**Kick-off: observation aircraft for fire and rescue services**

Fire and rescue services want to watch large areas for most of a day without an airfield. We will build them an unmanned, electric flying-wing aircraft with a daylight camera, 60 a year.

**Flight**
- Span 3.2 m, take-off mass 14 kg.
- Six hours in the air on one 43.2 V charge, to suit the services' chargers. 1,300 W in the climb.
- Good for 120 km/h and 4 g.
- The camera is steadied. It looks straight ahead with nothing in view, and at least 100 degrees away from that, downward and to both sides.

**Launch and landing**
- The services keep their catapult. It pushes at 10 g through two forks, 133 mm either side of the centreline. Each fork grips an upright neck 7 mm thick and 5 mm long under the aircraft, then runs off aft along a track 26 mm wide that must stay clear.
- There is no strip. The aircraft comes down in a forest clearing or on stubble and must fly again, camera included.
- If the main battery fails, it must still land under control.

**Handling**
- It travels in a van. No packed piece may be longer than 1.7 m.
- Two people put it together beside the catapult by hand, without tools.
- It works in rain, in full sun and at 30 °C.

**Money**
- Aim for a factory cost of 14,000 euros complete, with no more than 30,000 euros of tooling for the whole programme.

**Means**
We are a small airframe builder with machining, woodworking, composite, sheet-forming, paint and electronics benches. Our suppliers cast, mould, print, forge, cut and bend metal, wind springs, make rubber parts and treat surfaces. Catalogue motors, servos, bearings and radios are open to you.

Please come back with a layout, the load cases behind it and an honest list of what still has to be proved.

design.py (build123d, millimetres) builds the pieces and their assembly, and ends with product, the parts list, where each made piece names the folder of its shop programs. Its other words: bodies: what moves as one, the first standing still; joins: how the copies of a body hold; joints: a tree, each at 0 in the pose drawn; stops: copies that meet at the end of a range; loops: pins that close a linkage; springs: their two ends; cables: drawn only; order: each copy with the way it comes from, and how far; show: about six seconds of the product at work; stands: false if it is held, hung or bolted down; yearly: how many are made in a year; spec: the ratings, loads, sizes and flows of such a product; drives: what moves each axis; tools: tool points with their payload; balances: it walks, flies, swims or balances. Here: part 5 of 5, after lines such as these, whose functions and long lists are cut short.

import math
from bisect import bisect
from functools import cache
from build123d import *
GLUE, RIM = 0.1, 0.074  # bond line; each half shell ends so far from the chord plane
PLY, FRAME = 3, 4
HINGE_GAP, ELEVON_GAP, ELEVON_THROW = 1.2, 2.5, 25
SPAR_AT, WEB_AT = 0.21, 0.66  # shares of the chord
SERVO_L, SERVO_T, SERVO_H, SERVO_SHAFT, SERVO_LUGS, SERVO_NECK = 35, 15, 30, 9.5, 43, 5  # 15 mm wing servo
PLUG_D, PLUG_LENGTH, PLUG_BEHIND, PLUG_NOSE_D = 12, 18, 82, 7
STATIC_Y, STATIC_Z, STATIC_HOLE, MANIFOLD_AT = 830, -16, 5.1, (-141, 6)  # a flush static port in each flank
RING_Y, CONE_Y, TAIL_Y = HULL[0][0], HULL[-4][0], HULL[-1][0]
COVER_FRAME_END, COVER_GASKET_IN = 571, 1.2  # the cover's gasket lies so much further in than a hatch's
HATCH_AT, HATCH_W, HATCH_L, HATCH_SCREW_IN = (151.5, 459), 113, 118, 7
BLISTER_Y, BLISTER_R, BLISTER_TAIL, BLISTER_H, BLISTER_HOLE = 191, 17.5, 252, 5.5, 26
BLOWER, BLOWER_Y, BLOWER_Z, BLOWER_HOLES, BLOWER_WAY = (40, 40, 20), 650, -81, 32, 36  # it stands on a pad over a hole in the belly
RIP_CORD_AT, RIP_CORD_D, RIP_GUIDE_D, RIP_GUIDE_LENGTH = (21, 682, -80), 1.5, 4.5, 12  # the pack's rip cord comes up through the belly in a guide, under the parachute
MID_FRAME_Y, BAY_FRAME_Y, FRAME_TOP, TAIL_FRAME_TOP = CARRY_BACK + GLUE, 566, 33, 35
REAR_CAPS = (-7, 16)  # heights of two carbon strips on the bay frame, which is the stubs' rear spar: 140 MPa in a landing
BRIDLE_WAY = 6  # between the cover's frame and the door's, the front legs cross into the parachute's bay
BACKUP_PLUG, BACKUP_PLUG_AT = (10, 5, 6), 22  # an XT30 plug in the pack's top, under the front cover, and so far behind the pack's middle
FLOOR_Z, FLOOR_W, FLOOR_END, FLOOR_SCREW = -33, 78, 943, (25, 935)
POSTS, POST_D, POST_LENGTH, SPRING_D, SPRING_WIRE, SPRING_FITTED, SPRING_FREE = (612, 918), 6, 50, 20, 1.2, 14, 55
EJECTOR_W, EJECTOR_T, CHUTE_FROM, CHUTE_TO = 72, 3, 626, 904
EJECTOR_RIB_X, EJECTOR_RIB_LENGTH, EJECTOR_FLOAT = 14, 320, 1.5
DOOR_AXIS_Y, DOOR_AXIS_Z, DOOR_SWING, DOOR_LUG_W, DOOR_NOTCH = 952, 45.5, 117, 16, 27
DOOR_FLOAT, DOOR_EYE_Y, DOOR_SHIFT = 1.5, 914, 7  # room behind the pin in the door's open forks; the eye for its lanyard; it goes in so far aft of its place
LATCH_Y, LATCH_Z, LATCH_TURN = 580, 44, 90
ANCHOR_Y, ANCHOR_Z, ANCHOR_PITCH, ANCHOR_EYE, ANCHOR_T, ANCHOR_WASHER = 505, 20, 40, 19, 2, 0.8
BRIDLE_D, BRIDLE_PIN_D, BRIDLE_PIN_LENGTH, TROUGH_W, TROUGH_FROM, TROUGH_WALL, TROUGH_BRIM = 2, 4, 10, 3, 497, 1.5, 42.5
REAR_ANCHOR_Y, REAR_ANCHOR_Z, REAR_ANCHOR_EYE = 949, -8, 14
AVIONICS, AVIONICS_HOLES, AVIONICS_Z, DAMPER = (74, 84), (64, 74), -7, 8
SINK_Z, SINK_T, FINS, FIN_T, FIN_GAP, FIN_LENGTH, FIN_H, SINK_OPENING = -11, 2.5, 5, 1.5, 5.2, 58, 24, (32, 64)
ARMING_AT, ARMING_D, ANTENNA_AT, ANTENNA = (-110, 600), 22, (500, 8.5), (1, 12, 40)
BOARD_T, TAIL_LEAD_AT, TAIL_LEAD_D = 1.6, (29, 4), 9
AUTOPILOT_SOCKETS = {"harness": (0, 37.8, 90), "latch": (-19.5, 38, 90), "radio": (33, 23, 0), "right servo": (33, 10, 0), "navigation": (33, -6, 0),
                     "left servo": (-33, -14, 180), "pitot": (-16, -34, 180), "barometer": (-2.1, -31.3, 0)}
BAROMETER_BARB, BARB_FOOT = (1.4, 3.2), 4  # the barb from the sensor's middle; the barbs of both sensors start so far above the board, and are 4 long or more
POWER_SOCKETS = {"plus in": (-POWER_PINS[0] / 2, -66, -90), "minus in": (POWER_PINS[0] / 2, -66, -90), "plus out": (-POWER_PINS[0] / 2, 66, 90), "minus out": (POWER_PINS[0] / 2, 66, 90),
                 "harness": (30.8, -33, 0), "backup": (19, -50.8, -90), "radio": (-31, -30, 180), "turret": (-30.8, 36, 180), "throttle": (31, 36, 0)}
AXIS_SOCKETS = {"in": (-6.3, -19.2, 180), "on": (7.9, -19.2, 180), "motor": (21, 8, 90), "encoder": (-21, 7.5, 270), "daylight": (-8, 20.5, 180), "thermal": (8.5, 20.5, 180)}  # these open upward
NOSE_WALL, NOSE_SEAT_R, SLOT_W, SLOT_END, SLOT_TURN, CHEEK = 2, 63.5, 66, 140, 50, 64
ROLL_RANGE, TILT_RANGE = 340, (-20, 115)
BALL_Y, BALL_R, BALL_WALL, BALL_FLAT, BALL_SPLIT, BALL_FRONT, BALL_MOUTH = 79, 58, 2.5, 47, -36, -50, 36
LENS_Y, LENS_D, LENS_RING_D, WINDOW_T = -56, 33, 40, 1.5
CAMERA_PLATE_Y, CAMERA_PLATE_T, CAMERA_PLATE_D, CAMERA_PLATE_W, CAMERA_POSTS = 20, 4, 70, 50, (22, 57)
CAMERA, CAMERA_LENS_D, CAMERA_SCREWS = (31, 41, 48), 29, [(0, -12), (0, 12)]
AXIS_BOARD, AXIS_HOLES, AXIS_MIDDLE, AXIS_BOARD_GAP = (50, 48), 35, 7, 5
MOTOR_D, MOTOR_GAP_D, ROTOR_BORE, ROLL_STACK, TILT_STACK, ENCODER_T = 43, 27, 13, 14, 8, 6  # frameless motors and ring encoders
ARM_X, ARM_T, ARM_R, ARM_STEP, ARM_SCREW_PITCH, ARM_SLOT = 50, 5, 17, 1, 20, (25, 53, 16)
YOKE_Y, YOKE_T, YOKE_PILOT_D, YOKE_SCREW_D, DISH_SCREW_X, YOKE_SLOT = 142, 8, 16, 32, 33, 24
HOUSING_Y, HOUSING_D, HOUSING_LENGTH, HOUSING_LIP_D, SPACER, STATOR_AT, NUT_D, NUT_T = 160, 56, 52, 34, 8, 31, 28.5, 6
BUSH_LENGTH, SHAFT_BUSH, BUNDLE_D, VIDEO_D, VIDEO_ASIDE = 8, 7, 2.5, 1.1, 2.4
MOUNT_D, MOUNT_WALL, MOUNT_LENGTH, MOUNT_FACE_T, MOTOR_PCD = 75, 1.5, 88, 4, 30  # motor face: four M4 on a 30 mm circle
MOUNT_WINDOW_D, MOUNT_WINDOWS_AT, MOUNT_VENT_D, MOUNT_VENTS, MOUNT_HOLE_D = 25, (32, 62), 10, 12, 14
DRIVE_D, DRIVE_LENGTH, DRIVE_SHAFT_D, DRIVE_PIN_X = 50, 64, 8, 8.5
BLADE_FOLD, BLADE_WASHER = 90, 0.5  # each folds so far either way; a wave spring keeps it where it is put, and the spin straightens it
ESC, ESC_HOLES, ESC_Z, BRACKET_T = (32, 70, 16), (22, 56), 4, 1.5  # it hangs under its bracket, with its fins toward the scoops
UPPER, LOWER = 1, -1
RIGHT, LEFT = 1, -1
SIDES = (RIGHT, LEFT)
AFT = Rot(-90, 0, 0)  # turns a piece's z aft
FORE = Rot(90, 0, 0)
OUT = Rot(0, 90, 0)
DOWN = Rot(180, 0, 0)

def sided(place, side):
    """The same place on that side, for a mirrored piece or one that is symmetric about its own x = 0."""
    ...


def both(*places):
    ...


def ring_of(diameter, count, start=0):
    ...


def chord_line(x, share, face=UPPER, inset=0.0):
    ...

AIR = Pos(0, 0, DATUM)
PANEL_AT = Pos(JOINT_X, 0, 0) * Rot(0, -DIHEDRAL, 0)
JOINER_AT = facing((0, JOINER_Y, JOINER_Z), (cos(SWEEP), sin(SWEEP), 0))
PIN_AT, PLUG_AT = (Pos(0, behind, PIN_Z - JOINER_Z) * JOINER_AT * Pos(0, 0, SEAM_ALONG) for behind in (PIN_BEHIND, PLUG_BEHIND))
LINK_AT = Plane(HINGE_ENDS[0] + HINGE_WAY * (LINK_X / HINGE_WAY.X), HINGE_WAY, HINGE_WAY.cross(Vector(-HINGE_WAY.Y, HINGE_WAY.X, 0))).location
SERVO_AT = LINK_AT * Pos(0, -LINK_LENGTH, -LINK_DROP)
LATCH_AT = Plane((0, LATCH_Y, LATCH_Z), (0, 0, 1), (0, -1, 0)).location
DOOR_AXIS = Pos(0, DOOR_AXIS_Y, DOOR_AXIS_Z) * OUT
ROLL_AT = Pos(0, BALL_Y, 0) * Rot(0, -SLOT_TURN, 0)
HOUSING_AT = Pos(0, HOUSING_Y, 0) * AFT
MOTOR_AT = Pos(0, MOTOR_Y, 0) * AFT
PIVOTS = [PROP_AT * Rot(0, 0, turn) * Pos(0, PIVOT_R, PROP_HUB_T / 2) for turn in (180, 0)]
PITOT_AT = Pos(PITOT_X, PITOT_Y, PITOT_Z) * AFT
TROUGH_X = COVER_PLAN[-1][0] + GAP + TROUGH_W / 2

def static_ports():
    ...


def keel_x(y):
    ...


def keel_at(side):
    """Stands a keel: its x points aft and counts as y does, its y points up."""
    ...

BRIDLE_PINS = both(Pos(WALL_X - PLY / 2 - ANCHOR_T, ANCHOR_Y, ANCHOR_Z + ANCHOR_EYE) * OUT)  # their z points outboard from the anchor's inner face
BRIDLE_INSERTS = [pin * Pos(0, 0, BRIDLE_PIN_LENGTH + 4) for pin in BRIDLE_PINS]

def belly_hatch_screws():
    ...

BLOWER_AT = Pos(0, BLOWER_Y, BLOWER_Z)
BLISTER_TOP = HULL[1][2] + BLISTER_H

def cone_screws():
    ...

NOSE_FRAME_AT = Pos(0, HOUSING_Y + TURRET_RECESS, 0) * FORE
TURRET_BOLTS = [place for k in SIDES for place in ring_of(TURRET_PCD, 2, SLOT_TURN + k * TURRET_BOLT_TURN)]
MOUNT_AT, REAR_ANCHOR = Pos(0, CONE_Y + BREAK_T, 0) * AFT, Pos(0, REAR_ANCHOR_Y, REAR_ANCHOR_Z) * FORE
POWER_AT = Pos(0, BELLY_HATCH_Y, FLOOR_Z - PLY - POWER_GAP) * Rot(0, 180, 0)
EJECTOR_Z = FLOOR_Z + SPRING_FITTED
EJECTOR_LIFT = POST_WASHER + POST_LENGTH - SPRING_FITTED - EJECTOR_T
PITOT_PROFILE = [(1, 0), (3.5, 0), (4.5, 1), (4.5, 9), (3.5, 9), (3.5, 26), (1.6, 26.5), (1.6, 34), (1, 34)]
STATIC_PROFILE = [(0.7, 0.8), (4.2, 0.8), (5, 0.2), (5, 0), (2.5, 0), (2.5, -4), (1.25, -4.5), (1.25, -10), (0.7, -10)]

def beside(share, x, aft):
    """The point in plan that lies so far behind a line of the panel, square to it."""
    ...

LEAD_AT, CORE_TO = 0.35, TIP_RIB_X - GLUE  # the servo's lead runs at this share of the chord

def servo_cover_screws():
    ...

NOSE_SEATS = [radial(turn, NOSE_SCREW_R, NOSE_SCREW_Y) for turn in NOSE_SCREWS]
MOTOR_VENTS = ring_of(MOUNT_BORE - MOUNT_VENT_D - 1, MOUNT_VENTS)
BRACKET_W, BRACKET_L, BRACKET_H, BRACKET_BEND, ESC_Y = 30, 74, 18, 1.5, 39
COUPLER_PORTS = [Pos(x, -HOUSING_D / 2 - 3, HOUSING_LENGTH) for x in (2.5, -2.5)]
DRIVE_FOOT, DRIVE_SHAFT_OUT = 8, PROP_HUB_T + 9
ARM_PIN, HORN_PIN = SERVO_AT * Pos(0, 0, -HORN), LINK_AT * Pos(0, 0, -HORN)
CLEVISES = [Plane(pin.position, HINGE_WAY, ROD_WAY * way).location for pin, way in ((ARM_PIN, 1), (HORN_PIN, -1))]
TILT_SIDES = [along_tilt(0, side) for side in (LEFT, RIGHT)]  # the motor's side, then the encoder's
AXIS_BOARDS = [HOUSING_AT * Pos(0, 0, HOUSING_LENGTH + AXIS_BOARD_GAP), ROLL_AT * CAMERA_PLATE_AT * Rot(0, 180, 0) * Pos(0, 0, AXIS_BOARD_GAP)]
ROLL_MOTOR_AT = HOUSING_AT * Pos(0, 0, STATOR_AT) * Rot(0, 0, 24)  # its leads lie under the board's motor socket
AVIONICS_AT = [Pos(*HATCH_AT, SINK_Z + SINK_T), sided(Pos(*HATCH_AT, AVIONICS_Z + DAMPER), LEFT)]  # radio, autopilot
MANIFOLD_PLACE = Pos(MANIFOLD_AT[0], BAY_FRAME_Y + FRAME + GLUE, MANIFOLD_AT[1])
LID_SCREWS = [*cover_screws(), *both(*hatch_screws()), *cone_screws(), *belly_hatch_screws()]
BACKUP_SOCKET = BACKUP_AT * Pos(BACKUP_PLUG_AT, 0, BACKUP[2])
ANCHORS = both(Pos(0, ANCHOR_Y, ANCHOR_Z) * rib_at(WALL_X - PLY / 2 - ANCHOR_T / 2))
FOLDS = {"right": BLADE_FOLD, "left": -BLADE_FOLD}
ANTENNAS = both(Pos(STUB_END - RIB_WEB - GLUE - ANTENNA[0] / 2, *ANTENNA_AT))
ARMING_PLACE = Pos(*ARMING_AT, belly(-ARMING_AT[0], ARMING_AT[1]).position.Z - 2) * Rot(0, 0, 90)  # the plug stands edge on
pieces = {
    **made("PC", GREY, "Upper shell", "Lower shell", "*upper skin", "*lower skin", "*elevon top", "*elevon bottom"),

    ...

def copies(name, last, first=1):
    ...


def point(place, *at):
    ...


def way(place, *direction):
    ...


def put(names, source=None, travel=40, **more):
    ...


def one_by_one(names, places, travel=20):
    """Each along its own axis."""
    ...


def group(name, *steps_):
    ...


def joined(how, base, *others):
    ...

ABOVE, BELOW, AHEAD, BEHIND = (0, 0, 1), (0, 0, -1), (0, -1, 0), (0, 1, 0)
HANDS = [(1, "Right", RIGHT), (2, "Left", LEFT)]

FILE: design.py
def wing_joins(n, hand):
    ribs = [f"Middle rib-{n}", f"Rear web-{n}", *(f"{hand} {piece}" for piece in ("root rib", "tip rib", "nose core", "main core", "trailing core", "nose tape"))]
    elevon, caps = [f"Elevon web-{n}", f"Inner elevon rib-{n}", f"Outer elevon rib-{n}"], copies("Spar cap", 2 * n, 2 * n - 1)
    return [*joined("glue", f"{hand} lower skin", *ribs, f"Spar cap-{2 * n - 1}", f"{hand} servo frame"),
            *joined("glue", f"{hand} upper skin", *ribs, f"Spar cap-{2 * n}", f"{hand} lower skin", f"{hand} hinge tape"),
            *joined("glue", f"Spar web-{n}", *caps),
            *joined("glue", f"{hand} root rib", *caps, f"Spar web-{n}", f"Panel sleeve-{n}", f"Incidence pin-{n}", f"Wing plug-{n}"),
            *joined("press", f"{hand} root rib", f"Lock insert-{n}"), *joined("press", f"{hand} tip rib", f"Lock insert-{n + 2}"),
            *joined("glue", f"{hand} elevon top", *elevon, f"Horn-{n}", f"{hand} elevon bottom", f"{hand} hinge tape"), *joined("glue", f"{hand} elevon bottom", *elevon),
            *joined("glue", f"Elevon web-{n}", f"Horn-{n}"),
            *joined("glue", f"{hand} winglet", *copies("Winglet pin", 2 * n, 2 * n - 1)),
            *joined("glue", f"Stub sleeve-{n}", "Carry-through", f"{hand} saddle", f"{hand} stub rib"),
            *joined("press", f"{hand} saddle", f"Saddle insert-{n}", f"Lug insert-{n}"),
            *joined("glue", f"{hand} stub rib", f"Wing socket-{n}", f"Data antenna-{n}", "Bay frame"),
            *joined("glue", "Lower shell", f"{hand} saddle", f"{hand} stub rib", f"{hand} avionics tray", f"{hand} front strip", f"{hand} rear strip", f"Static port-{n}"),
            *joined("glue", "Upper shell", f"{hand} saddle", f"{hand} stub rib", f"{hand} hatch frame", f"{hand} front strip", f"{hand} rear strip"),
            *joined("glue", f"Keel-{n}", "Bay frame", "Tail frame", "Belly hatch frame", "Door frame"), *joined("glue", f"Bay wall-{n}", "Cover frame"),
            *joined("glue", f"{hand} fishplate", f"Bay wall-{n}", f"Keel-{n}"),
            *joined("glue", f"{hand} hatch frame", f"{hand} hatch gasket"), *joined("glue", f"Bay wall-{n}", *copies("Battery guide", 2 * n, 2 * n - 1)),
            *joined("press", f"{hand} hatch frame", *copies("Cover insert", 4 * n + 8, 4 * n + 5)),
            *joined("press", f"{hand} avionics tray", *copies("Tray insert", 4 * n, 4 * n - 3))]


def wing_order(n, hand, side):
    def on(place):
        return sided(PANEL_AT * place, side)

    up, down, out, hinge = on(Pos()), on(DOWN), sided(JOINER_AT, side), on(LINK_AT * OUT)
    inward, aft = out * DOWN, on(Rot(-5, 0, 0) * AFT)
    return [
        group(f"{hand} elevon", put(f"{hand} elevon bottom"), put(f"Elevon web-{n}", up), put(f"Inner elevon rib-{n}", up), put(f"Outer elevon rib-{n}", up),
              put(f"{hand} elevon top", up), put(f"Horn-{n}", down)),
        group(f"{hand} pushrod", put(f"Pushrod-{n}"),
              *(put(f"{piece}-{2 * n - 1 + k}", on(CLEVISES[k] * DOWN), 15) for piece in ("Jam nut", "Clevis") for k in (0, 1))),
        group(f"{hand} nose", put(f"{hand} nose core"), put(f"{hand} nose tape", on(FORE))),
        group(f"{hand} root", put(f"{hand} root rib"), put(f"Lock insert-{n}", ABOVE, 15), put([f"Incidence pin-{n}", f"Wing plug-{n}"], inward), put(f"Panel sleeve-{n}", inward, 230)),
        group(f"{hand} panel", put(f"{hand} lower skin"), put([f"Spar cap-{2 * n - 1}", f"{hand} servo frame-1"], up, 60), put(f"@{hand} root", up, 70),
              put([f"Spar web-{n}", f"Rear web-{n}"], up, 60), put(f"Middle rib-{n}", up, 70), put(f"Spar cap-{2 * n}", up),
              put([f"{hand} main core", f"{hand} trailing core"], up, 70), put(f"@{hand} nose", up, 70),
              put(f"{hand} tip rib", up), put(f"Lock insert-{n + 2}", up, 15),
              put(f"{hand} upper skin", up, 60), put(f"{hand} hinge tape", aft), put(f"@{hand} elevon", aft, 110),
              put([f"Elevon servo-{n}", f"Servo arm-{n}"], on(SERVO_AT * DOWN)), put(copies("Servo screw", 2 * n, 2 * n - 1), on(SERVO_AT * DOWN)),
              put(f"{hand} servo cover", down), *one_by_one(copies("Servo cover screw", 4 * n, 4 * n - 3), [on(p) for p in servo_cover_screws()]),
              put(f"@{hand} pushrod", down), put(copies("Clevis screw", 2 * n, 2 * n - 1), hinge, 15), put(copies("Clevis nut", 2 * n, 2 * n - 1), hinge * DOWN, 8)),
        group(f"{hand} tip", put(f"{hand} winglet"), put(copies("Winglet pin", 2 * n, 2 * n - 1), on(OUT * DOWN))),
        put(f"Joiner-{n}", out, 240), put(f"Joiner set screw-{n}", ABOVE, 20), put(f"@{hand} panel", out, 230), put(f"Lock-{n}", ABOVE, 20),
        put(f"@{hand} tip", on(OUT)), put(f"Lock-{n + 2}", up, 20)]


def stub_order(n, hand, side):
    out = sided(JOINER_AT, side)
    return [put(f"Stub sleeve-{n}", out, 60), put(f"{hand} saddle", out, 110), put(f"Saddle insert-{n}", ABOVE, 15), put(f"Lug insert-{n}", BELOW, 15),
            put(f"{hand} stub rib", out), put(f"Wing socket-{n}", out), put(f"Data antenna-{n}", (-side, 0, 0), 20)]


TILT_WAYS = [ROLL_AT * side for side in TILT_SIDES]
order = [
    group("belly frame", put("Belly hatch frame"), *one_by_one(copies("Cover insert", 23, 20), belly_hatch_screws()), put("Belly gasket", in_place="poured"),
          put(copies("Blower insert", 2), ABOVE), put("Blower", ABOVE), put(copies("Blower screw", 2), ABOVE)),
    put("Lower shell"), put("@belly frame", ABOVE, 100), put(copies("Belly rib", 2), ABOVE, 100), *one_by_one(copies("Static port", 2), static_ports()),
    *(put([f"{hand} front strip"], (-side, 2, 0), 20) for _, hand, side in HANDS), *(put([f"{hand} rear strip"], (-side, 0, 0), 20) for _, hand, side in HANDS),
    *(group(f"{hand} wall", put(f"Bay wall-{n}"), put(f"Bridle anchor-{n}", ANCHORS[n - 1] * DOWN), put(copies("Anchor screw", 2 * n, 2 * n - 1), ANCHORS[n - 1] * DOWN),
            put(copies("Battery guide", 2 * n, 2 * n - 1), ANCHORS[n - 1] * DOWN)) for n, hand, _ in HANDS),
    group("rear spar", put("Bay frame"), put(copies("Rear cap", 2), AHEAD)),
    group("frames", put("Battery tray"), put("Mid frame", AHEAD), put("@Right wall", BEHIND), put("@Left wall", BEHIND), put("@rear spar", BEHIND),
          put(["Right fishplate", "Left fishplate"], ABOVE), *(put(copies(piece, 2 * n, 2 * n - 1), ANCHORS[n - 1]) for n, _, _ in HANDS for piece in ("Anchor washer", "Anchor nut")),
          put("Battery dock", AHEAD, 20), put("Battery pad", BEHIND, 20), put("Battery stop", AHEAD, 20), put("Static manifold", BEHIND)),
    put("@frames", ABOVE, 170),
    group("carry-through", put("Carry-through"), *(step for hand in HANDS for step in stub_order(*hand))),
    put("@carry-through", ABOVE, 100),
    put("Nose frame", ABOVE, 150), put(copies("Turret insert", 4), AHEAD),
    group("motor", put("Motor mount"), put(["Motor stator", "Motor rotor"], BEHIND), put(copies("Motor screw", 4), AHEAD, 120)),
    group("controller", put("Controller bracket"), put("Motor controller", BELOW), put(copies("Controller screw", 4), ABOVE)),
    group("tail", put("Tail frame"), *one_by_one(copies("Cover insert", 19, 17), cone_screws()), put(copies("Floor insert", 2), ABOVE, 12),
          put(copies("Bracket insert", 2), BEHIND), put([*copies("Tail insert", 2), *copies("Mount bush", 4)], AHEAD),
          *(put(f"Keel-{n}", way(keel_at(side), -1, 0, 0)) for n, _, side in HANDS)),
    put("@tail", ABOVE, 120),
    group("plate", put("Ejector plate"), put(copies("Ejector rib", 2), BELOW)),
    group("ejector", put("Bay floor"), put(copies("Floor stringer", 2), ABOVE), put(copies("Post washer", 2), ABOVE),
          put(copies("Power screw", 4), ABOVE), put(copies("Power spacer", 4), BELOW),
          put(copies("Ejector spring", 2), ABOVE), put("@plate", ABOVE), put(copies("Ejector post", 2), ABOVE, 70), put(copies("Post nut", 2), BELOW)),
    put("@ejector", path=[[0, 4.5, 0], [0, 0, 150]]), put(copies("Floor screw", 2), ABOVE, 100),
    put("Rear anchor", AHEAD, 15), put(copies("Rear anchor screw", 2), AHEAD, 12),
    group("latch", put("Latch mount"), put(["Latch servo", "Latch arm"], BEHIND), put(copies("Latch screw", 2), BEHIND, 15)), put("@latch", path=[[0, 6, 0], [0, 0, 60]]),
    put(["Right avionics tray", "Left avionics tray"], ABOVE, 70), put(copies("Tray insert", 8), ABOVE), put(copies("Damper", 4), ABOVE),
    put("Arming socket", BELOW), put(copies("Launch lug", 2), BELOW),
    group("cover frame", put("Cover frame"), *one_by_one(copies("Bridle insert", 2), BRIDLE_INSERTS)),
    group("upper shell", put("Upper shell"), put("@cover frame", BELOW, 80), put(["Right hatch frame", "Left hatch frame", "Door frame"], BELOW, 80),
          *one_by_one(copies("Cover insert", 16), LID_SCREWS), put("Blister", ABOVE), put("Navigation antenna", BELOW),
          put(["Cover gasket", "Right hatch gasket", "Left hatch gasket"], in_place="poured")),
    put("@upper shell", ABOVE, 100), put("Pitot tube", AHEAD), put(["Door seal", "Front door seal"], ABOVE),
    *one_by_one(copies("Bridle pin", 2), [pin * DOWN for pin in BRIDLE_PINS], 25),
    put("@controller", BEHIND), put(copies("Bracket screw", 2), BEHIND, 100), put(copies("Heat break", 4), BEHIND), put("@motor", BEHIND, 120), put(copies("Mount screw", 4), BEHIND, 180),
    put("Airbag", BELOW), put("Power board", BELOW, 70), put(copies("Power nut", 4), BELOW, 60), put("Belly hatch", BELOW),
    put("Heat sink", ABOVE, 80), put(["Radio", "Autopilot board"], ABOVE, 60), put([*copies("Radio screw", 4), *copies("Avionics screw", 4)], ABOVE, 60), put(["Right hatch", "Left hatch"], ABOVE),
    put("Parachute", ABOVE, 100), put("Parachute door", path=[[0, DOOR_SHIFT, 0], [0, 0, 60]]), put("Door pin", (1, 0, 0), 80),
    put("Tail cone", BEHIND, 220), put("Backup battery", ABOVE, 90), put("Backup strap", in_place="wound"), put("Backup plug", ABOVE),
    put("Battery", ABOVE, 160), put(copies("Battery strap", 2), in_place="wound"), put("Front cover", ABOVE),
    *one_by_one(copies("Cover screw", 23), LID_SCREWS),
    group("roll shaft", put("Roll shaft"), put("Lead bush-1", AHEAD, 25), put("Turret ring", BEHIND, 70), put("Stop pin-1", BEHIND, 15),
          put(["Roll bearing outer ring-1", "Roll bearing inner ring-1"], BEHIND, 70), put(["Inner spacer", "Outer spacer"], BEHIND, 70), put("Roll spring", BEHIND, 70),
          put(["Roll bearing outer ring-2", "Roll bearing inner ring-2"], BEHIND, 70), put("Roll nut", BEHIND, 50), put("Roll housing", BEHIND, 70),
          put(copies("Housing screw", 4), AHEAD), put(["Roll stator", "Roll rotor"], BEHIND), put(["Encoder head-1", "Encoder ring-1"], BEHIND),
          put(copies("Axis spacer", 4), BEHIND), put("Axis board-1", BEHIND), put(copies("Roll board screw", 4), BEHIND), put("Video coupler", ABOVE)),
    group("carrier", put("Shell carrier"), put(copies("Carrier insert", 2), AHEAD), *one_by_one(copies("Nose insert", 4), [ROLL_AT * p for p in NOSE_SEATS])),
    group("camera", put("Camera plate"), put("Daylight camera", AHEAD), put(copies("Camera screw", 2), BEHIND),
          put(copies("Axis spacer", 8, 5), BEHIND), put("Axis board-2", BEHIND), put(copies("Tilt board screw", 4), BEHIND)),
    group("face", put("Ball face"), put("Daylight window", AHEAD), put("Ball seal", BEHIND, 15)),
    # Each side of the tilt axis is built on the bench, where every ring is pressed or bonded against its own shoulder
    *(group(f"hub {n}", put(f"Tilt hub-{n}"), put([f"Tilt bearing outer ring-{n}", f"Tilt bearing inner ring-{n}"], out)) for n, out in zip((1, 2), TILT_WAYS)),
    *(group(f"prong {n}", put(f"Yoke arm-{n}"), put(f"Trunnion-{n}", out), put(copies("Trunnion screw", 3 * n, 3 * n - 2), out), put(ring, out * DOWN),
            put(f"@hub {n}", out * DOWN), *[put("Tilt spacer", out * DOWN)] * (n == 2), put(inside, out * DOWN), put(bush, out, 15))
      for n, out, ring, inside, bush in zip((1, 2), TILT_WAYS, ("Tilt shim", "Tilt spring"), (["Tilt stator", "Tilt rotor"], ["Encoder head-2", "Encoder ring-2"]), ("Lead bush-2", "Lead plug"))),
    # The leads hang out of the ball's mouth, and are plugged to the board before the camera goes in
    group("ball", put("Ball body"), put(copies("Post insert", 4), AHEAD, 80), put(copies("Ball insert", 10, 7), AHEAD),
          *(step for n, out in zip((1, 2), TILT_WAYS) for step in (
              put(copies("Ball insert", 3 * n, 3 * n - 2), out), put(f"@prong {n}", out), put(copies("Hub screw", 3 * n, 3 * n - 2), out))),
          put(copies("Stop pin", 3, 2), TILT_WAYS[1], 15), put("@camera", AHEAD, 100), put(copies("Plate screw", 4), AHEAD, 80), put("@face", AHEAD), put(copies("Face screw", 4), AHEAD)),
    # The turret is balanced and calibrated as a unit; its two leads are long enough to be plugged before it is pushed home
    group("turret", put("@roll shaft"), put("@carrier", AHEAD), put("Yoke base", AHEAD), put(copies("Yoke screw", 6), AHEAD), put("@ball", AHEAD, 60),
          *(put(copies("Arm screw", 2 * n, 2 * n - 1), out) for n, out in zip((1, 2), TILT_WAYS))),
    put("@turret", AHEAD, 90),
    *(put(name, path=[[0, -30, 0], [30 * v for v in way(NOSE_FRAME_AT * bolt, 1, 0, 0)]]) for name, bolt in zip(copies("Turret screw", 4), TURRET_BOLTS)),
    put("Nose shell", AHEAD, 170), *one_by_one(copies("Nose screw", 4), [ROLL_AT * p for p in NOSE_SEATS]),
    *(step for hand in HANDS for step in wing_order(*hand)),
    group("propeller", put("Propeller hub"), *(put(f"{piece}-{n}", way(pivot, 0, 1, 0), 20) for n, pivot in enumerate(PIVOTS, 1) for piece in ("Blade spring", "Propeller blade", "Blade washer")),
          put(copies("Pivot screw", 2), AHEAD, 30), put(copies("Pivot nut", 2), BEHIND, 20)),
    put("@propeller", BEHIND), put("Spinner", BEHIND),
    put("Arming plug", BELOW),
]

bodies = {
    "airframe": ["Lower shell-1"],
    "yoke": ["Roll shaft-1", "Roll nut-1", "Inner spacer-1", "Roll rotor-1", "Tilt rotor-1", "Shell carrier-1", "Yoke base-1", "Nose shell-1", "Lead plug-1", "Tilt shim-1", "Tilt spring-1", "Tilt spacer-1",
             *copies("Lead bush", 2),
             *(name for piece, count in (("Roll bearing inner ring", 2), ("Tilt bearing inner ring", 2), ("Encoder ring", 2), ("Carrier insert", 2), ("Nose insert", 4), ("Yoke screw", 6),
                                         ("Yoke arm", 2), ("Arm screw", 4), ("Trunnion", 2), ("Trunnion screw", 6), ("Nose screw", 4)) for name in copies(piece, count))],
    "ball": ["Ball body-1", "Ball face-1", "Ball seal-1", "Tilt stator-1", "Encoder head-2", "Axis board-2", "Daylight window-1", "Camera plate-1",
             "Daylight camera-1", *copies("Axis spacer", 8, 5), *copies("Stop pin", 3, 2),
             *(name for piece, count in (("Tilt hub", 2), ("Hub screw", 6), ("Ball insert", 10), ("Tilt bearing outer ring", 2), ("Face screw", 4), ("Post insert", 4),
                                         ("Plate screw", 4), ("Camera screw", 2), ("Tilt board screw", 4)) for name in copies(piece, count))],
    "propeller": ["Motor rotor-1", "Propeller hub-1", "Spinner-1", *(name for piece in ("Pivot screw", "Pivot nut", "Blade washer", "Blade spring") for name in copies(piece, 2))],
    "right blade": ["Propeller blade-1"], "left blade": ["Propeller blade-2"],
    "latch": ["Latch arm-1"], "door": ["Parachute door-1"], "ejector": ["Ejector plate-1", "Parachute-1", *copies("Ejector rib", 2)],
}
joints = [
    {"name": "roll", "type": "hinge", "on": "airframe", "moves": "yoke", "at": point(HOUSING_AT), "axis": BEHIND, "range": [SLOT_TURN - ROLL_RANGE / 2, SLOT_TURN + ROLL_RANGE / 2]},
    {"name": "tilt", "type": "hinge", "on": "yoke", "moves": "ball", "at": point(ROLL_AT), "axis": way(TILT_WAYS[1]), "range": TILT_RANGE},
    {"name": "propeller", "type": "hinge", "on": "airframe", "moves": "propeller", "at": point(MOTOR_AT), "axis": BEHIND},
    *({"name": f"{name} fold", "type": "hinge", "on": "propeller", "moves": f"{name} blade", "at": point(pivot), "axis": BEHIND,
       "range": [-BLADE_FOLD - fold, BLADE_FOLD - fold], "holds_by": [f"Blade spring-{n}", f"Propeller blade-{n}"]} for n, ((name, fold), pivot) in enumerate(zip(FOLDS.items(), PIVOTS), 1)),
    {"name": "latch", "type": "hinge", "on": "airframe", "moves": "latch", "at": point(LATCH_AT), "axis": ABOVE, "range": [0, LATCH_TURN]},
    {"name": "door", "type": "hinge", "on": "airframe", "moves": "door", "at": point(DOOR_AXIS), "axis": (-1, 0, 0), "range": [0, DOOR_SWING], "after": {"latch": LATCH_TURN},
     "holds_by": ["Latch arm-1", "Parachute door-1"]},
    {"name": "ejector", "type": "slide", "on": "airframe", "moves": "ejector", "at": point(Pos(0, POSTS[0], EJECTOR_Z)), "axis": ABOVE, "range": [0, EJECTOR_LIFT],
     "after": {"latch": LATCH_TURN, "door": DOOR_SWING}},
]
joins = [
    *joined("glue", "Lower shell", "Upper shell", "Airbag", "Nose frame", "Mid frame", "Bay frame", "Tail frame", "Arming socket", *copies("Belly rib", 2), "Belly hatch frame"),
    *joined("press", "Belly hatch frame", *copies("Blower insert", 2)), *joined("glue", "Belly hatch frame", "Belly gasket"), *joined("glue", "Cover frame", "Cover gasket", "Front door seal"),
    *joined("glue", "Door frame", "Door seal", "Tail frame", "Upper shell"), *joined("glue", "Bay frame", *copies("Rear cap", 2)),
    *joined("glue", "Upper shell", "Nose frame", "Bay frame", "Tail frame", "Cover frame", "Blister", "Pitot tube"),
    *joined("glue", "Mid frame", "Battery tray", "Carry-through", *copies("Bay wall", 2), "Battery pad"),
    *joined("glue", "Bay frame", "Battery tray", "Latch mount", *copies("Bay wall", 2), "Battery stop", "Battery dock", "Cover frame", "Static manifold"),
    *joined("glue", "Battery tray", "Battery dock", *copies("Belly rib", 2)), *joined("glue", "Ejector plate", *copies("Ejector rib", 2)), *joined("glue", "Bay floor", *copies("Floor stringer", 2)),
    *joined("glue", "Blister", "Navigation antenna"), *joined("glue", "Tail frame", "Door pin", *copies("Mount bush", 4)),
    *joined("press", "Arming socket", "Arming plug"), *joined("press", "Backup battery", "Backup plug"),  # sprung contacts hold each, and a hand pulls it out
    # Every insert is melted in with a hot tip rather than pressed cold
    *joined("press", "Cover frame", *copies("Cover insert", 8), *copies("Bridle insert", 2)), *joined("press", "Tail frame", *copies("Cover insert", 19, 17), *copies("Floor insert", 2)),
    *joined("press", "Tail frame", *copies("Tail insert", 2), *copies("Bracket insert", 2)), *joined("press", "Belly hatch frame", *copies("Cover insert", 23, 20)),
    *joined("press", "Nose frame", *copies("Turret insert", 4)), *joined("press", "Turret ring", "Stop pin-1"),
    *joined("tie", "Battery", *copies("Battery strap", 2)), *joined("tie", "Battery tray", *copies("Battery strap", 2)),
    *joined("tie", "Backup battery", "Backup strap"), *joined("tie", "Bay wall-2", "Backup strap"), *joined("rests", "Ejector plate", "Parachute"),
    *joined("glue", "Roll housing", "Roll stator", "Encoder head-1", "Roll bearing outer ring-1", "Video coupler"), *joined("glue", "Roll shaft", "Roll rotor", "Encoder ring-1"),
    *joined("glue", "Tilt hub-1", "Tilt stator"), *joined("glue", "Tilt hub-2", "Encoder head-2"),
    *(pair for n in (1, 2) for pair in joined("press", f"Tilt hub-{n}", f"Tilt bearing outer ring-{n}")),
    # The motor's bearing locates the ball; the encoder's slides on its trunnion, and the wave spring preloads both
    *joined("glue", "Trunnion-1", "Tilt rotor", "Tilt bearing inner ring-1"), *joined("glue", "Trunnion-2", "Encoder ring-2"), *joined("press", "Tilt hub-2", *copies("Stop pin", 3, 2)),
    *joined("press", "Roll shaft", "Lead bush-1"), *joined("press", "Trunnion-1", "Lead bush-2"), *joined("press", "Trunnion-2", "Lead plug"),
    # The hubs' flanges are bedded on the ball in liquid gasket
    *joined("press", "Shell carrier", *copies("Carrier insert", 2), *copies("Nose insert", 4)),
    *joined("press", "Ball body", *copies("Ball insert", 10), *copies("Post insert", 4)), *joined("glue", "Ball face", "Daylight window"),
]
drives = [
    {"joint": "roll", "by": ["Roll stator-1", "Roll rotor-1"], "rated": 0.2, "peak": 0.4, "speed": 120, "brake": False},
    {"joint": "tilt", "by": ["Tilt stator-1", "Tilt rotor-1"], "rated": 0.1, "peak": 0.2, "speed": 120, "brake": False},
    {"joint": "propeller", "by": ["Motor stator-1", "Motor rotor-1"], "rated": 1.4, "peak": 1.75, "speed": 42000, "brake": False},
    {"joint": "latch", "by": ["Latch servo-1", "Latch arm-1"], "rated": 0.5, "peak": 1.2, "speed": 400, "brake": False},
]
loops = []
for n, hand, side in HANDS:
    name, hinge = hand.lower(), way(sided(PANEL_AT * LINK_AT * OUT, side))
    axis = tuple(side * v for v in hinge)  # trailing edge up is positive on both sides
    shaft, arm_pin, horn_pin, line = (point(sided(PANEL_AT * place, side)) for place in (SERVO_AT, ARM_PIN, HORN_PIN, LINK_AT))
    bodies[f"{name} servo arm"] = [f"Servo arm-{n}"]
    bodies[f"{name} pushrod"] = [f"Pushrod-{n}", *(copy for piece in ("Clevis", "Jam nut", "Clevis screw", "Clevis nut") for copy in copies(piece, 2 * n, 2 * n - 1))]
    bodies[f"{name} elevon"] = [f"{hand} elevon top-1", f"{hand} elevon bottom-1", f"Elevon web-{n}", f"Inner elevon rib-{n}", f"Outer elevon rib-{n}", f"Horn-{n}"]
    joints += [{"name": f"{name} servo", "type": "hinge", "on": "airframe", "moves": f"{name} servo arm", "at": shaft, "axis": axis, "range": [-ELEVON_THROW, ELEVON_THROW]},
               {"name": f"{name} pushrod", "type": "hinge", "on": f"{name} servo arm", "moves": f"{name} pushrod", "at": arm_pin, "axis": axis},
               {"name": f"{name} elevon", "type": "hinge", "on": "airframe", "moves": f"{name} elevon", "at": line, "axis": axis, "flexes": f"{hand} hinge tape-1"}]
    loops.append({"between": [f"{name} pushrod", f"{name} elevon"], "at": horn_pin, "axis": axis})
    drives.append({"joint": f"{name} servo", "by": [f"Elevon servo-{n}", f"Servo arm-{n}"], "rated": 0.5, "peak": 1.2, "speed": 400, "brake": False})
    joins += wing_joins(n, hand)


def via(place, *direction, body="airframe"):
    return [body, point(place), way(place, *direction)]


def run(d, colour, start, *points):
    """A cable between two ends, through points of the airframe, some of them with their direction; the last argument is its end."""
    *middle, end = points
    stations = [Vector(p[1]) if isinstance(p, list) else (AIR * Pos(*p)).position for p in (start, *points)]
    ways = [((c - b).normalized() + (b - a).normalized()).normalized() for a, b, c in zip(stations, stations[1:], stations[2:])]
    return lead(d, colour, start, *(given if isinstance(given, list) else ["airframe", tuple(p), tuple(w)] for given, p, w in zip(middle, stations[1:], ways)), end)


def in_turret(x, y, z, direction, body="ball"):
    return via(ROLL_AT * Pos(x, y, z), *direction, body=body)


def lead(d, colour, *through):
    return {"d": d, "finish": f"{colour} rubber", "through": list(through)}


def socket(card, sockets, name, leaving):
    x, y, angle = sockets[name]
    return via(card * Pos(x, y, BOARD_T + 2.5) * Rot(0, 0, angle), 1 if leaving else -1, 0, 0)


def autopilot(name, leaving=True):
    return socket(AVIONICS_AT[1], AUTOPILOT_SOCKETS, name, leaving)


def power(name, leaving=True):
    return socket(POWER_AT, POWER_SOCKETS, name, leaving)


def axis_socket(n, name, leaving=True):
    return via(AXIS_BOARDS[n] * Pos(*AXIS_SOCKETS[name][:2], BOARD_T + 2.5), 0, 0, 1 if leaving else -1, body=("airframe", "ball")[n])


def at(x, y, z, direction):
    return via(Pos(x, y, z), *direction)

def servo_lead(side):
    groove = [Vector(*beside(LEAD_AT, x, 0), z) for x, z in ((45, 5), (300, 3), (600, 1), (820, -1))]
    plug, case = (sided(place, side) for place in (PLUG_AT * Pos(0, 0, PLUG_LENGTH), PANEL_AT * SERVO_AT * Pos(-SERVO_NECK - SERVO_H, -7, 0) * OUT))
    return run(3, "black", via(plug), *(sided(PANEL_AT * Pos(p), side).position for p in groove), via(case))


DOCK_BACK, ESC_END, RADIO_X = BAY_FRAME_Y - GLUE, CONE_Y + ESC_Y + ESC[1] / 2, HATCH_AT[0] - AVIONICS[0] / 2 + 3
ARMING_X, ARMING_Z, ROLL_BOARD_Y = ARMING_AT[0] + ARMING_D / 2 - 1, ARMING_PLACE.position.Z + 11, AXIS_BOARDS[0].position.Y
WING_SOCKETS = [via(place) for place in both(PLUG_AT * Pos(0, 0, -PLUG_LENGTH))]
RADIO_PORTS = [via(AVIONICS_AT[0] * Pos(k * 14, AVIONICS_HOLES[1] / 2 + 4, 8) * AFT) for k in SIDES]
ANTENNA_PORTS = [via(place * Pos(-ANTENNA[0] / 2, 0, 0), 1, 0, 0) if side == RIGHT else via(place * Pos(ANTENNA[0] / 2, 0, 0), -1, 0, 0) for place, side in zip(ANTENNAS, SIDES)]
RIGHTWARD, LEFTWARD, PHASES, PAST_PLATE = (1, 0, 0), (-1, 0, 0), ("red", "yellow", "black"), CAMERA_PLATE_W / 2 + 2.5

RADIO_Z, WINDOW_Z, PHASE_VENTS = SINK_Z + SINK_T + 8, sum(REAR_CAPS) / 2, (4, 3, 2)
STATIC_ENDS = [via(place * Pos(0, 0, STATIC_PROFILE[-1][1]), *BELOW) for place in static_ports()]


def barb(end, level):
    """Of the static manifold: hoses come to its right end, and go on from its left."""
    return via(MANIFOLD_PLACE * Pos(end * 12, 4, level * 3), *LEFTWARD)


def sensor_port(name, x):
    """At the foot of a barb on a pressure sensor of the autopilot board: the hose is pushed over its whole length."""
    return via(AVIONICS_AT[1] * Pos(*AUTOPILOT_SOCKETS[name][:2], BOARD_T + BARB_FOOT) * Pos(x, 0), *BELOW)


def tail_lead(side, z):
    return at(side * TAIL_LEAD_AT[0], CONE_Y - 1.5, TAIL_LEAD_AT[1] + z, BEHIND)


def motor_vent(k, aft):
    return via(MOTOR_AT * MOTOR_VENTS[k] * Pos(0, 0, aft))


def stator_end(k):
    return via(MOTOR_AT * Rot(0, 0, 360 * k / MOUNT_VENTS) * Pos(DRIVE_D / 2 + 1, 0, DRIVE_FOOT - 2), -1, 0, 1)


def static_bend(side):
    return at(side * (keel_x(STATIC_Y) + PLY / 2 + 2), STATIC_Y - 6.5, STATIC_Z + 1.5, AHEAD)


def backup_pin(side):
    return via(BACKUP_SOCKET * Pos(BACKUP_PLUG[0] / 2 + 1, -side * BACKUP_PLUG[1] / 4, BACKUP_PLUG[2]), 1, 0, 0)


def through_turret(z):
    """From the roll board's middle hole through the shaft, round the yoke's arm and in by the motor's trunnion; z keeps the leads side by side."""
    start, trunnion = YOKE_Y + YOKE_T - BALL_Y + SHAFT_BUSH, -ARM_X - ARM_T
    on_yoke = ((0, start + BUSH_LENGTH + 1, AHEAD), (0, start - 1, AHEAD), (-10, 66, (-1, -0.2, 0)), (-36, 56, (-1, -0.6, 0)), (-52.5, 42, (-1, -1, 0)), (-66, 12, AHEAD),
               (trunnion - 1, 0, RIGHTWARD), (trunnion + BUSH_LENGTH + 1, 0, RIGHTWARD))
    return [in_turret(0, ROLL_BOARD_Y + BOARD_T - BALL_Y, z, AHEAD, "airframe"), *(in_turret(x, y, z, direction, "yoke") for x, y, direction in on_yoke), in_turret(-33, 0, z, RIGHTWARD)]


def video_leads():
    """From the radio to the coupler, with a loop that lets the turret be drawn out, and from the coupler to the camera."""
    z, (near, far) = VIDEO_ASIDE, (HOUSING_AT * port for port in COUPLER_PORTS)
    loop = ((40, 285, z - 24), (0, 270, z - 52), (-42, 250, z - 22), (-30, 245, z + 22))
    return [run(VIDEO_D, "grey", at(RADIO_X, 440 + z, RADIO_Z, LEFTWARD), (75, 430, z - 4), (53.5, 420, z - 8), (48.5, 402, z - 13), (47, 385, z - 17), (46, 328, z - 21), *loop, via(near, *BELOW)),
            lead(VIDEO_D, "grey", via(far), at(far.position.X, ROLL_BOARD_Y + 15, z + 16, BELOW), *through_turret(z), in_turret(-CAMERA[0] / 2, 2, 4, RIGHTWARD))]


def bridle_leg(side):
    """A cord of high-modulus polyethylene, 3.5 kN, with a spliced eye on its pin. It lies in its trough, and nothing crosses above it once the door has gone."""
    x, z = side * TROUGH_X, FRAME_TOP + GLUE + TROUGH_WALL + BRIDLE_D / 2 + 0.2
    way_aft = [at(x, ANCHOR_Y + 20, z, BEHIND), at(x, COVER_FRAME_END - 1, z, BEHIND), at(x - side * 7, COVER_FRAME_END + BRIDLE_WAY - 1.5, z, (-side, 0.2, 0)), at(side * 36, 596, 26, (-side, 3, -1.5))]
    return {"d": BRIDLE_D, "finish": "orange fabric",
            "through": [at(x, ANCHOR_Y + BRIDLE_PIN_D / 2, ANCHOR_Z + ANCHOR_EYE, BEHIND), *way_aft, via(Pos(side * 24, CHUTE_FROM, 12), *BEHIND, body="ejector")]}


def rip_cord():
    """It closes the airbag's cover, and is tied to the bridle's ring. A bight on the bay's floor lets the ejector rise; the rest of its slack is stowed with the parachute."""
    x, y, top = RIP_CORD_AT
    bight = [at(x + aside, y + aft, FLOOR_Z + up, direction)
             for aside, aft, up, direction in ((0, 0, -4, ABOVE), (0, 8, 4, BEHIND), (-2, 26, 4, BEHIND), (5, 33, 5, RIGHTWARD), (12, 26, 6, AHEAD), (6, 8, 9, AHEAD))]
    return {"d": RIP_CORD_D, "finish": "orange fabric",
            "through": [at(x, y, top - RIP_GUIDE_LENGTH, ABOVE), at(x, y, top, ABOVE), *bight, via(Pos(x + 6, y, EJECTOR_Z + EJECTOR_T), body="ejector")]}


# Rails. Battery, 43.2 V 35 A in the climb, by its dock, the arming plug and an XT90 plug (45 A) to the power board, where one shunt reads all of it. Five fused branches:
#   43.2 V 33 A to the motor controller (60 A fuse, XT90 plug);
#   12 V 5 A to the turret: roll 2 A and tilt 1.6 A at peak torque, camera and boards 0.6 A, 4.2 A in all, on two 3 A contacts;
#   12 V 5 A to the radio, which takes 1 A, and as much from the backup with its video idle;
#   two rails of 7.4 V 5 A to the autopilot. Each feeds one elevon servo (1.9 A at peak torque) by a fuse of 2.5 A, and each lane and the sensors (0.4 A in all) by diodes and a fuse of their own;
#     the first, on two 3 A contacts, also feeds the latch (1.9 A) and the airbag's blower (0.6 A) by a fuse and a diode. No single short reaches both rails, or two lanes.
#   Backup battery, 6.4 V 7.5 A, by its plug and the arming plug's second pole: fuses and diodes on the power board let it take over either 7.4 V rail and the radio, and it has a fused way
#     of its own to the latch, 7.1 A with all at their peak. The power board float-charges it with 0.15 A, and the autopilot reads its voltage.
#   The arming plug is the stop: pulling it opens both batteries, and so cuts every drive.
# Propeller motor: motor controller, three phase leads and a sensor lead; throttle from the autopilot by the harness and the power board.
# Elevon servos and latch servo: autopilot outputs, a lead each; the elevons' leads pass the blind-mate plugs at the wing joints.
#   The blower shares the latch's socket: it reads the same signal, and starts 3 s after the latch has opened, when the parachute has ripped the pack open; 5 s fill the bag.
#   Three lanes, each with its own regulator, processor and inertial sensor, work out every output; gates pass on what two of them agree on.
# Roll motor and encoder: the axis board behind the roll housing. Tilt motor, encoder and camera (12 V and a serial line): the axis board in the ball, which has a second socket for a thermal camera in its stead.
#   The turret lead brings 12 V and the CAN bus, which ends in 120 ohm on the autopilot and in the ball; one bundle goes on through the roll shaft and the motor's trunnion; the camera's coaxial lead reaches the radio by the coupler.
# Sensors: navigation receiver by its lead; pitot by its hose; both static ports by the manifold to the airspeed sensor and the barometer. Radio: serial lead and two aerial leads.
cables = [
    run(5, "red", at(-22, DOCK_BACK, -56, BEHIND), (-29, 579, -53), (-44, 590, -36), (-53, 593, -20), (-66, 595, -4), at(ARMING_X, 595, ARMING_Z, LEFTWARD)),
    run(5, "red", at(ARMING_X, 605, ARMING_Z, RIGHTWARD), (-66, 605, -4), (-53, 606, -20), (-44, 610, -38), (-28, 632, -46), (-10, 654, -43), (4, 684, -44), power("plus in", False)),
    run(5, "black", at(16, DOCK_BACK, -56, BEHIND), (22, 610, -55), (12, 650, -52), (-3, 680, -51), power("minus in", False)),
    *(run(4, colour, power(name), (side * 10, 864, -41), (side * 19, 884, -31), (side * 26, 902, -27), (side * 31, 924, -26), (side * 33, 942, -12), tail_lead(side, -1.5),
          at(side * ESC[0] / 2, 1000, ESC_Z - 5, (-side, 1, 0))) for name, colour, side in (("plus out", "red", RIGHT), ("minus out", "black", LEFT))),
    run(2, "white", power("throttle"), (-39, 816, -44), (-33, 840, -46), (-20, 866, -41), (-21, 886, -28), (-29, 902, -23), (-34, 926, -21), (-35, 942, -6), tail_lead(LEFT, 2.5),
        at(-ESC[0] / 2, 985, ESC_Z - 3, (1, 0.6, 0))),
    *(run(3.5, colour, at(x, ESC_END - 2.5, ESC_Z - ESC[2] + 5, (x / 24, 0.2, -1)), motor_vent(k, -MOUNT_FACE_T), stator_end(k)) for x, k, colour in zip((-6, 0, 6), PHASE_VENTS, PHASES)),
    run(1.5, "black", at(ESC[0] / 2, ESC_END - 6, ESC_Z - 5, (1, 0.4, 0)), motor_vent(0, -MOUNT_FACE_T), stator_end(0)),
    run(5, "black", power("harness"), (-48, 733, -43), (-57, 716, -36), (-61, 670, -20), (-64, 630, -1), (-85, 612, 12), (-102, 588, 6), at(-106, 568, WINDOW_Z, AHEAD), (-132, 534, 7), autopilot("harness", False)),
    run(4, "black", power("radio"), (48, 736, -42), (57, 718, -34), (61, 670, -20), (64, 632, -4), (85, 598, 4), at(98, 568, WINDOW_Z, AHEAD), (96, 510, 2), at(RADIO_X, 480, RADIO_Z, RIGHTWARD)),
    run(4, "black", power("turret"), at(42, 797, -47, (0, -1, -0.3)), (42, 765, -52), (42, 700, -54), (42, 640, -54), (37, 590, -55), (37, 569, -56), (46, 553, -53), (48, 532, -50), (48, 402, -37), (46, 328, -29),
        (36, 295, -42), (-5, 285, -62), (-36, 268, -25), (-14, 255, 18), axis_socket(0, "in", False)),
    *video_leads(),
    run(3, "black", autopilot("radio"), (-85, 500, 2), (-62, 540, 0), (-48, 551, -2), (-36, 558, -2), (36, 558, -2), (48, 551, -2), (62, 540, 0), (80, 490, 0), at(RADIO_X, 462, RADIO_Z, RIGHTWARD)),
    run(3, "black", autopilot("right servo"), (-78, 492, -4), (-62, 538, -7), (-48, 551, -9), (-36, 558, -9), (36, 558, -9), (48, 551, -9), (62, 545, -7), (120, 535, 0), (180, 518, 0), (197, 480, 5), (194, 455, 7), WING_SOCKETS[0]),
    run(3, "black", autopilot("left servo"), WING_SOCKETS[1]),
    *(servo_lead(side) for side in SIDES),
    run(3, "black", autopilot("latch"), (-155, 530, 2), at(-116, 568, WINDOW_Z, (0.5, 1, 0)), (-108, 578, -3), (-70, 585, -5), (-53, 588, -12), (-30, 585, -12), (0, 581, -6),
        via(LATCH_AT * Pos(-SERVO_NECK - SERVO_H, -SERVO_SHAFT, 0), 1, 0, 0)),
    run(2, "black", autopilot("latch"), (-160, 532, 0), at(-120.5, 568, WINDOW_Z, (0.5, 1, 0)), (-110, 583, -2), (-72, 589, -10), (-54, 588, -25), (-44, 596, -46), (-33, 620, -60), (-31, 640, -68),
        via(BLOWER_AT * Pos(-BLOWER[0] / 2, 0, BLOWER[2] / 2), *RIGHTWARD)),
    run(3, "black", autopilot("navigation"), (-92, 440, 14), (-80, 400, 25), (-70, 372, 32), (-58, 350, 38), (-45, 325, 40), (-30, 255, 44), (-4, 212, 51), at(0, BLISTER_Y + 5, BLISTER_TOP - 10.6, (0, -0.6, 1))),
    run(2, "black", backup_pin(LEFT), (-69, 425, 21), (-76, 460, 9), (-90, 530, 8), at(-94, 568, WINDOW_Z + 2, BEHIND), (-80, 592, 12), (-64, 610, 2), (-53, 611, -13), (-44, 620, -36), (-23, 692, -47), power("backup", False)),
    run(2, "red", backup_pin(RIGHT), (-65, 425, 19), (-74, 460, 6), (-93, 530, 5), at(-98, 568, WINDOW_Z - 2, BEHIND), at(ARMING_AT[0] + 3, ARMING_AT[1] - 10, ARMING_Z, BEHIND)),
    run(2, "red", at(ARMING_AT[0], ARMING_AT[1] + 10, ARMING_Z, BEHIND), (-92, 620, 3), (-66, 614, -5), (-53, 611, -27), (-44, 622, -42), (-18, 694, -50), power("backup", False)),
    run(4, "white", via(PITOT_AT * Pos(0, 0, PITOT_PROFILE[-1][1])), (-209, 337, 0), (-190, 352, -12), (-176, 378, -11), (-171, 398, 8), (-169, 412, 24), sensor_port("pitot", -1.5)),
    run(3, "white", STATIC_ENDS[0], static_bend(RIGHT), (55, 770, -8), (58, 650, 0), (60, 614, -4), (50, 596, -9), (25, 592, -12), (-35, 596, -12), (-53, 598, -8), (-66, 590, 5), (-85, 580, 11),
        (-112, 577, 11), barb(RIGHT, LOWER)),
    run(3, "white", STATIC_ENDS[1], static_bend(LEFT), (-55, 770, -8), (-58, 635, 10), (-68, 596, 17), (-100, 578, 17), barb(RIGHT, UPPER)),
    run(3, "white", barb(LEFT, LOWER), (-169, 572, 3), at(-174, 564, WINDOW_Z - 1.5, AHEAD), (-172, 520, 12), (-168, 445, 24), sensor_port("pitot", 1.5)),
    run(3, "white", barb(LEFT, UPPER), (-162, 573, 8), at(-167, 564, WINDOW_Z + 1.5, AHEAD), (-160, 520, 15), (-154, 440, 22), sensor_port("barometer", 0)),
    run(2.5, "grey", RADIO_PORTS[0], (176, 520, 4), (200, 510, 9), ANTENNA_PORTS[0]),
    run(2.5, "grey", RADIO_PORTS[1], (115, 540, 10), (55, 556, 11), (0, 558, 10), (-55, 556, 12), (-125, 548, 13), (-170, 532, 18), (-200, 508, 10), ANTENNA_PORTS[1]),
    *(lead(1.1, colour, *(via(ROLL_MOTOR_AT * Pos((MOTOR_D - 7) / 2, 0, z) * p, *BELOW) for z in (HOUSING_LENGTH + AXIS_BOARD_GAP - STATOR_AT, ROLL_STACK)))
      for colour, p in zip(PHASES, ring_of(1.6, 3))),
    lead(3, "black", *(via(HOUSING_AT * Pos(*AXIS_SOCKETS["encoder"][:2], z), *BELOW) for z in (HOUSING_LENGTH + AXIS_BOARD_GAP, STATOR_AT + ROLL_STACK + ENCODER_T))),
    lead(BUNDLE_D, "black", axis_socket(0, "on"), at(3, ROLL_BOARD_Y + 14, 9, (-0.3, 0, -1)), *through_turret(0),
         in_turret(-26.5, 10, 0, BEHIND), in_turret(-PAST_PLATE, 28, 0, BEHIND), in_turret(-10, 44, -10, (1, 0, -0.5)), axis_socket(1, "in", False)),
    *(lead(1.1, colour, axis_socket(1, "motor"), in_turret(-PAST_PLATE, 32, z, AHEAD), in_turret(-PAST_PLATE, 21, z, AHEAD), in_turret(-31, 14, z, (-1, -0.5, 0)))
      for colour, z in zip(PHASES, (6.5, 8, 9.5))),
    lead(1.5, "black", axis_socket(1, "encoder"), in_turret(PAST_PLATE, 32, 12, AHEAD), in_turret(PAST_PLATE, 18, 13, AHEAD), in_turret(33, 10, 13, RIGHTWARD)),
    lead(1.5, "black", axis_socket(1, "daylight"), in_turret(-8, 43, 10, (-1, 0, -0.7)), in_turret(-PAST_PLATE, 32, -9, AHEAD), in_turret(-PAST_PLATE, 18, -8, AHEAD), in_turret(-CAMERA[0] / 2, 8, -8, (1, -0.3, 0))),
    *(bridle_leg(side) for side in SIDES),
    {"d": 3, "finish": "orange fabric", "through": [via(REAR_ANCHOR * Pos(0, REAR_ANCHOR_EYE)), at(-18, 935, 9, (-1, -0.7, 0)), via(Pos(-24, CHUTE_TO, 12), *AHEAD, body="ejector")]},  # the bridle's third leg
    {"d": 2, "finish": "orange fabric", "through": [via(Pos(EJECTOR_RIB_X, DOOR_EYE_Y, DOOR_AXIS_Z), *RIGHTWARD, body="door"), at(26, DOOR_EYE_Y + 2, 26, BELOW),
                                                    via(Pos(24, CHUTE_TO, 8), *AHEAD, body="ejector")]},  # the door's lanyard, whose length is stowed in the pack
    rip_cord(),
]

product = {
    "name": "Flying-wing observation aircraft, 3.2 m span",
    "yearly": 60,
    "pieces": pieces, "bodies": bodies, "joins": joins, "joints": joints, "loops": loops, "drives": drives, "cables": cables, "order": order,
    "stops": [*({"joint": f"{name} fold", "at": angle - fold, "between": [f"Propeller blade-{n}", "Propeller hub-1"]}
                for n, (name, fold) in enumerate(FOLDS.items(), 1) for angle in (-BLADE_FOLD, BLADE_FOLD)),
              {"joint": "door", "at": 0, "between": ["Parachute door-1", "Cover frame-1"]},
              {"joint": "door", "at": DOOR_SWING, "between": ["Parachute door-1", "Tail cone-1"]},
              {"joint": "ejector", "at": 0, "between": ["Ejector plate-1", "Bay floor-1"]},
              {"joint": "ejector", "at": EJECTOR_LIFT, "between": ["Ejector plate-1", "Ejector post-1"]}],
    "springs": [{"copy": f"Ejector spring-{k + 1}", "from": ["airframe", point(Pos(0, y, FLOOR_Z))], "to": ["ejector", point(Pos(0, y, EJECTOR_Z))]} for k, y in enumerate(POSTS)],
    "tools": [{"on": "Ball face-1", "at": point(ROLL_AT, 0, LENS_Y, 0), "payload_kg": 0}],
    "balances": True, "stands": False,  # it has no undercarriage: it flies, or hangs on the catapult by its lugs
    "show": [{"move": {"right fold": -BLADE_FOLD, "left fold": BLADE_FOLD, "roll": SLOT_TURN}, "seconds": 0.7},
             {"move": {"propeller": 720, "tilt": 90, "right servo": ELEVON_THROW, "left servo": ELEVON_THROW}, "seconds": 1.1, "steady": True},
             {"move": {"propeller": 1620, "roll": SLOT_TURN + 80, "tilt": 50, "right servo": -ELEVON_THROW, "left servo": ELEVON_THROW}, "seconds": 1.2, "steady": True},
             {"move": {"propeller": 2520, "roll": SLOT_TURN - 80, "tilt": 70, "right servo": ELEVON_THROW, "left servo": -ELEVON_THROW}, "seconds": 1.4, "steady": True},
             {"move": {"propeller": 2880, "roll": SLOT_TURN - ROLL_RANGE / 2, "tilt": 90, "right servo": 0, "left servo": 0}, "seconds": 0.9},  # the slot turns up for the landing
             {"move": {"latch": LATCH_TURN}, "seconds": 0.3},
             {"move": {"door": DOOR_SWING}, "seconds": 0.6}, {"move": {"ejector": EJECTOR_LIFT}, "seconds": 0.3}],
    "spec": {"grams": 14000, "size": [3200, None, None], "volts": 43.2, "watts": 1300, "run_hours": 6,
             "loads": [*({"on": f"Launch lug-{n}", "newtons": 700, "way": AHEAD} for n in (1, 2)),  # 10 g on the catapult
                       *({"on": f"Bridle anchor-{n}", "newtons": 500, "way": (0, 1, 1)} for n in (1, 2)),  # 7 g as the parachute opens
                       {"on": "Rear anchor-1", "newtons": 300, "way": (0, -0.4, 1)},  # the third leg comes taut as the aircraft swings under the canopy
                       {"on": "Battery tray-1", "newtons": 960, "way": BELOW},  # the battery at 20 g, landing on the airbag
                       {"on": "Motor mount-1", "newtons": 150, "way": BELOW, "at": point(MOTOR_AT)},  # motor and propeller at 30 g, in that landing
                       *({"on": f"Spar web-{n}", "newtons": 300, "way": BELOW, "at": point(sided(PANEL_AT * Pos(700, chord_line(700, SPAR_AT).Y, 5), side))}
                         for n, _, side in HANDS),  # a panel as it swings down in that landing: 210 N m at the seam
                       *({"on": f"Spar web-{n}", "newtons": 150, "way": ABOVE, "at": point(sided(PANEL_AT * Pos(550, chord_line(550, SPAR_AT).Y, 5), side))}
                         for n, _, side in HANDS)]},  # a panel's lift at 4 g, less its own weight
}
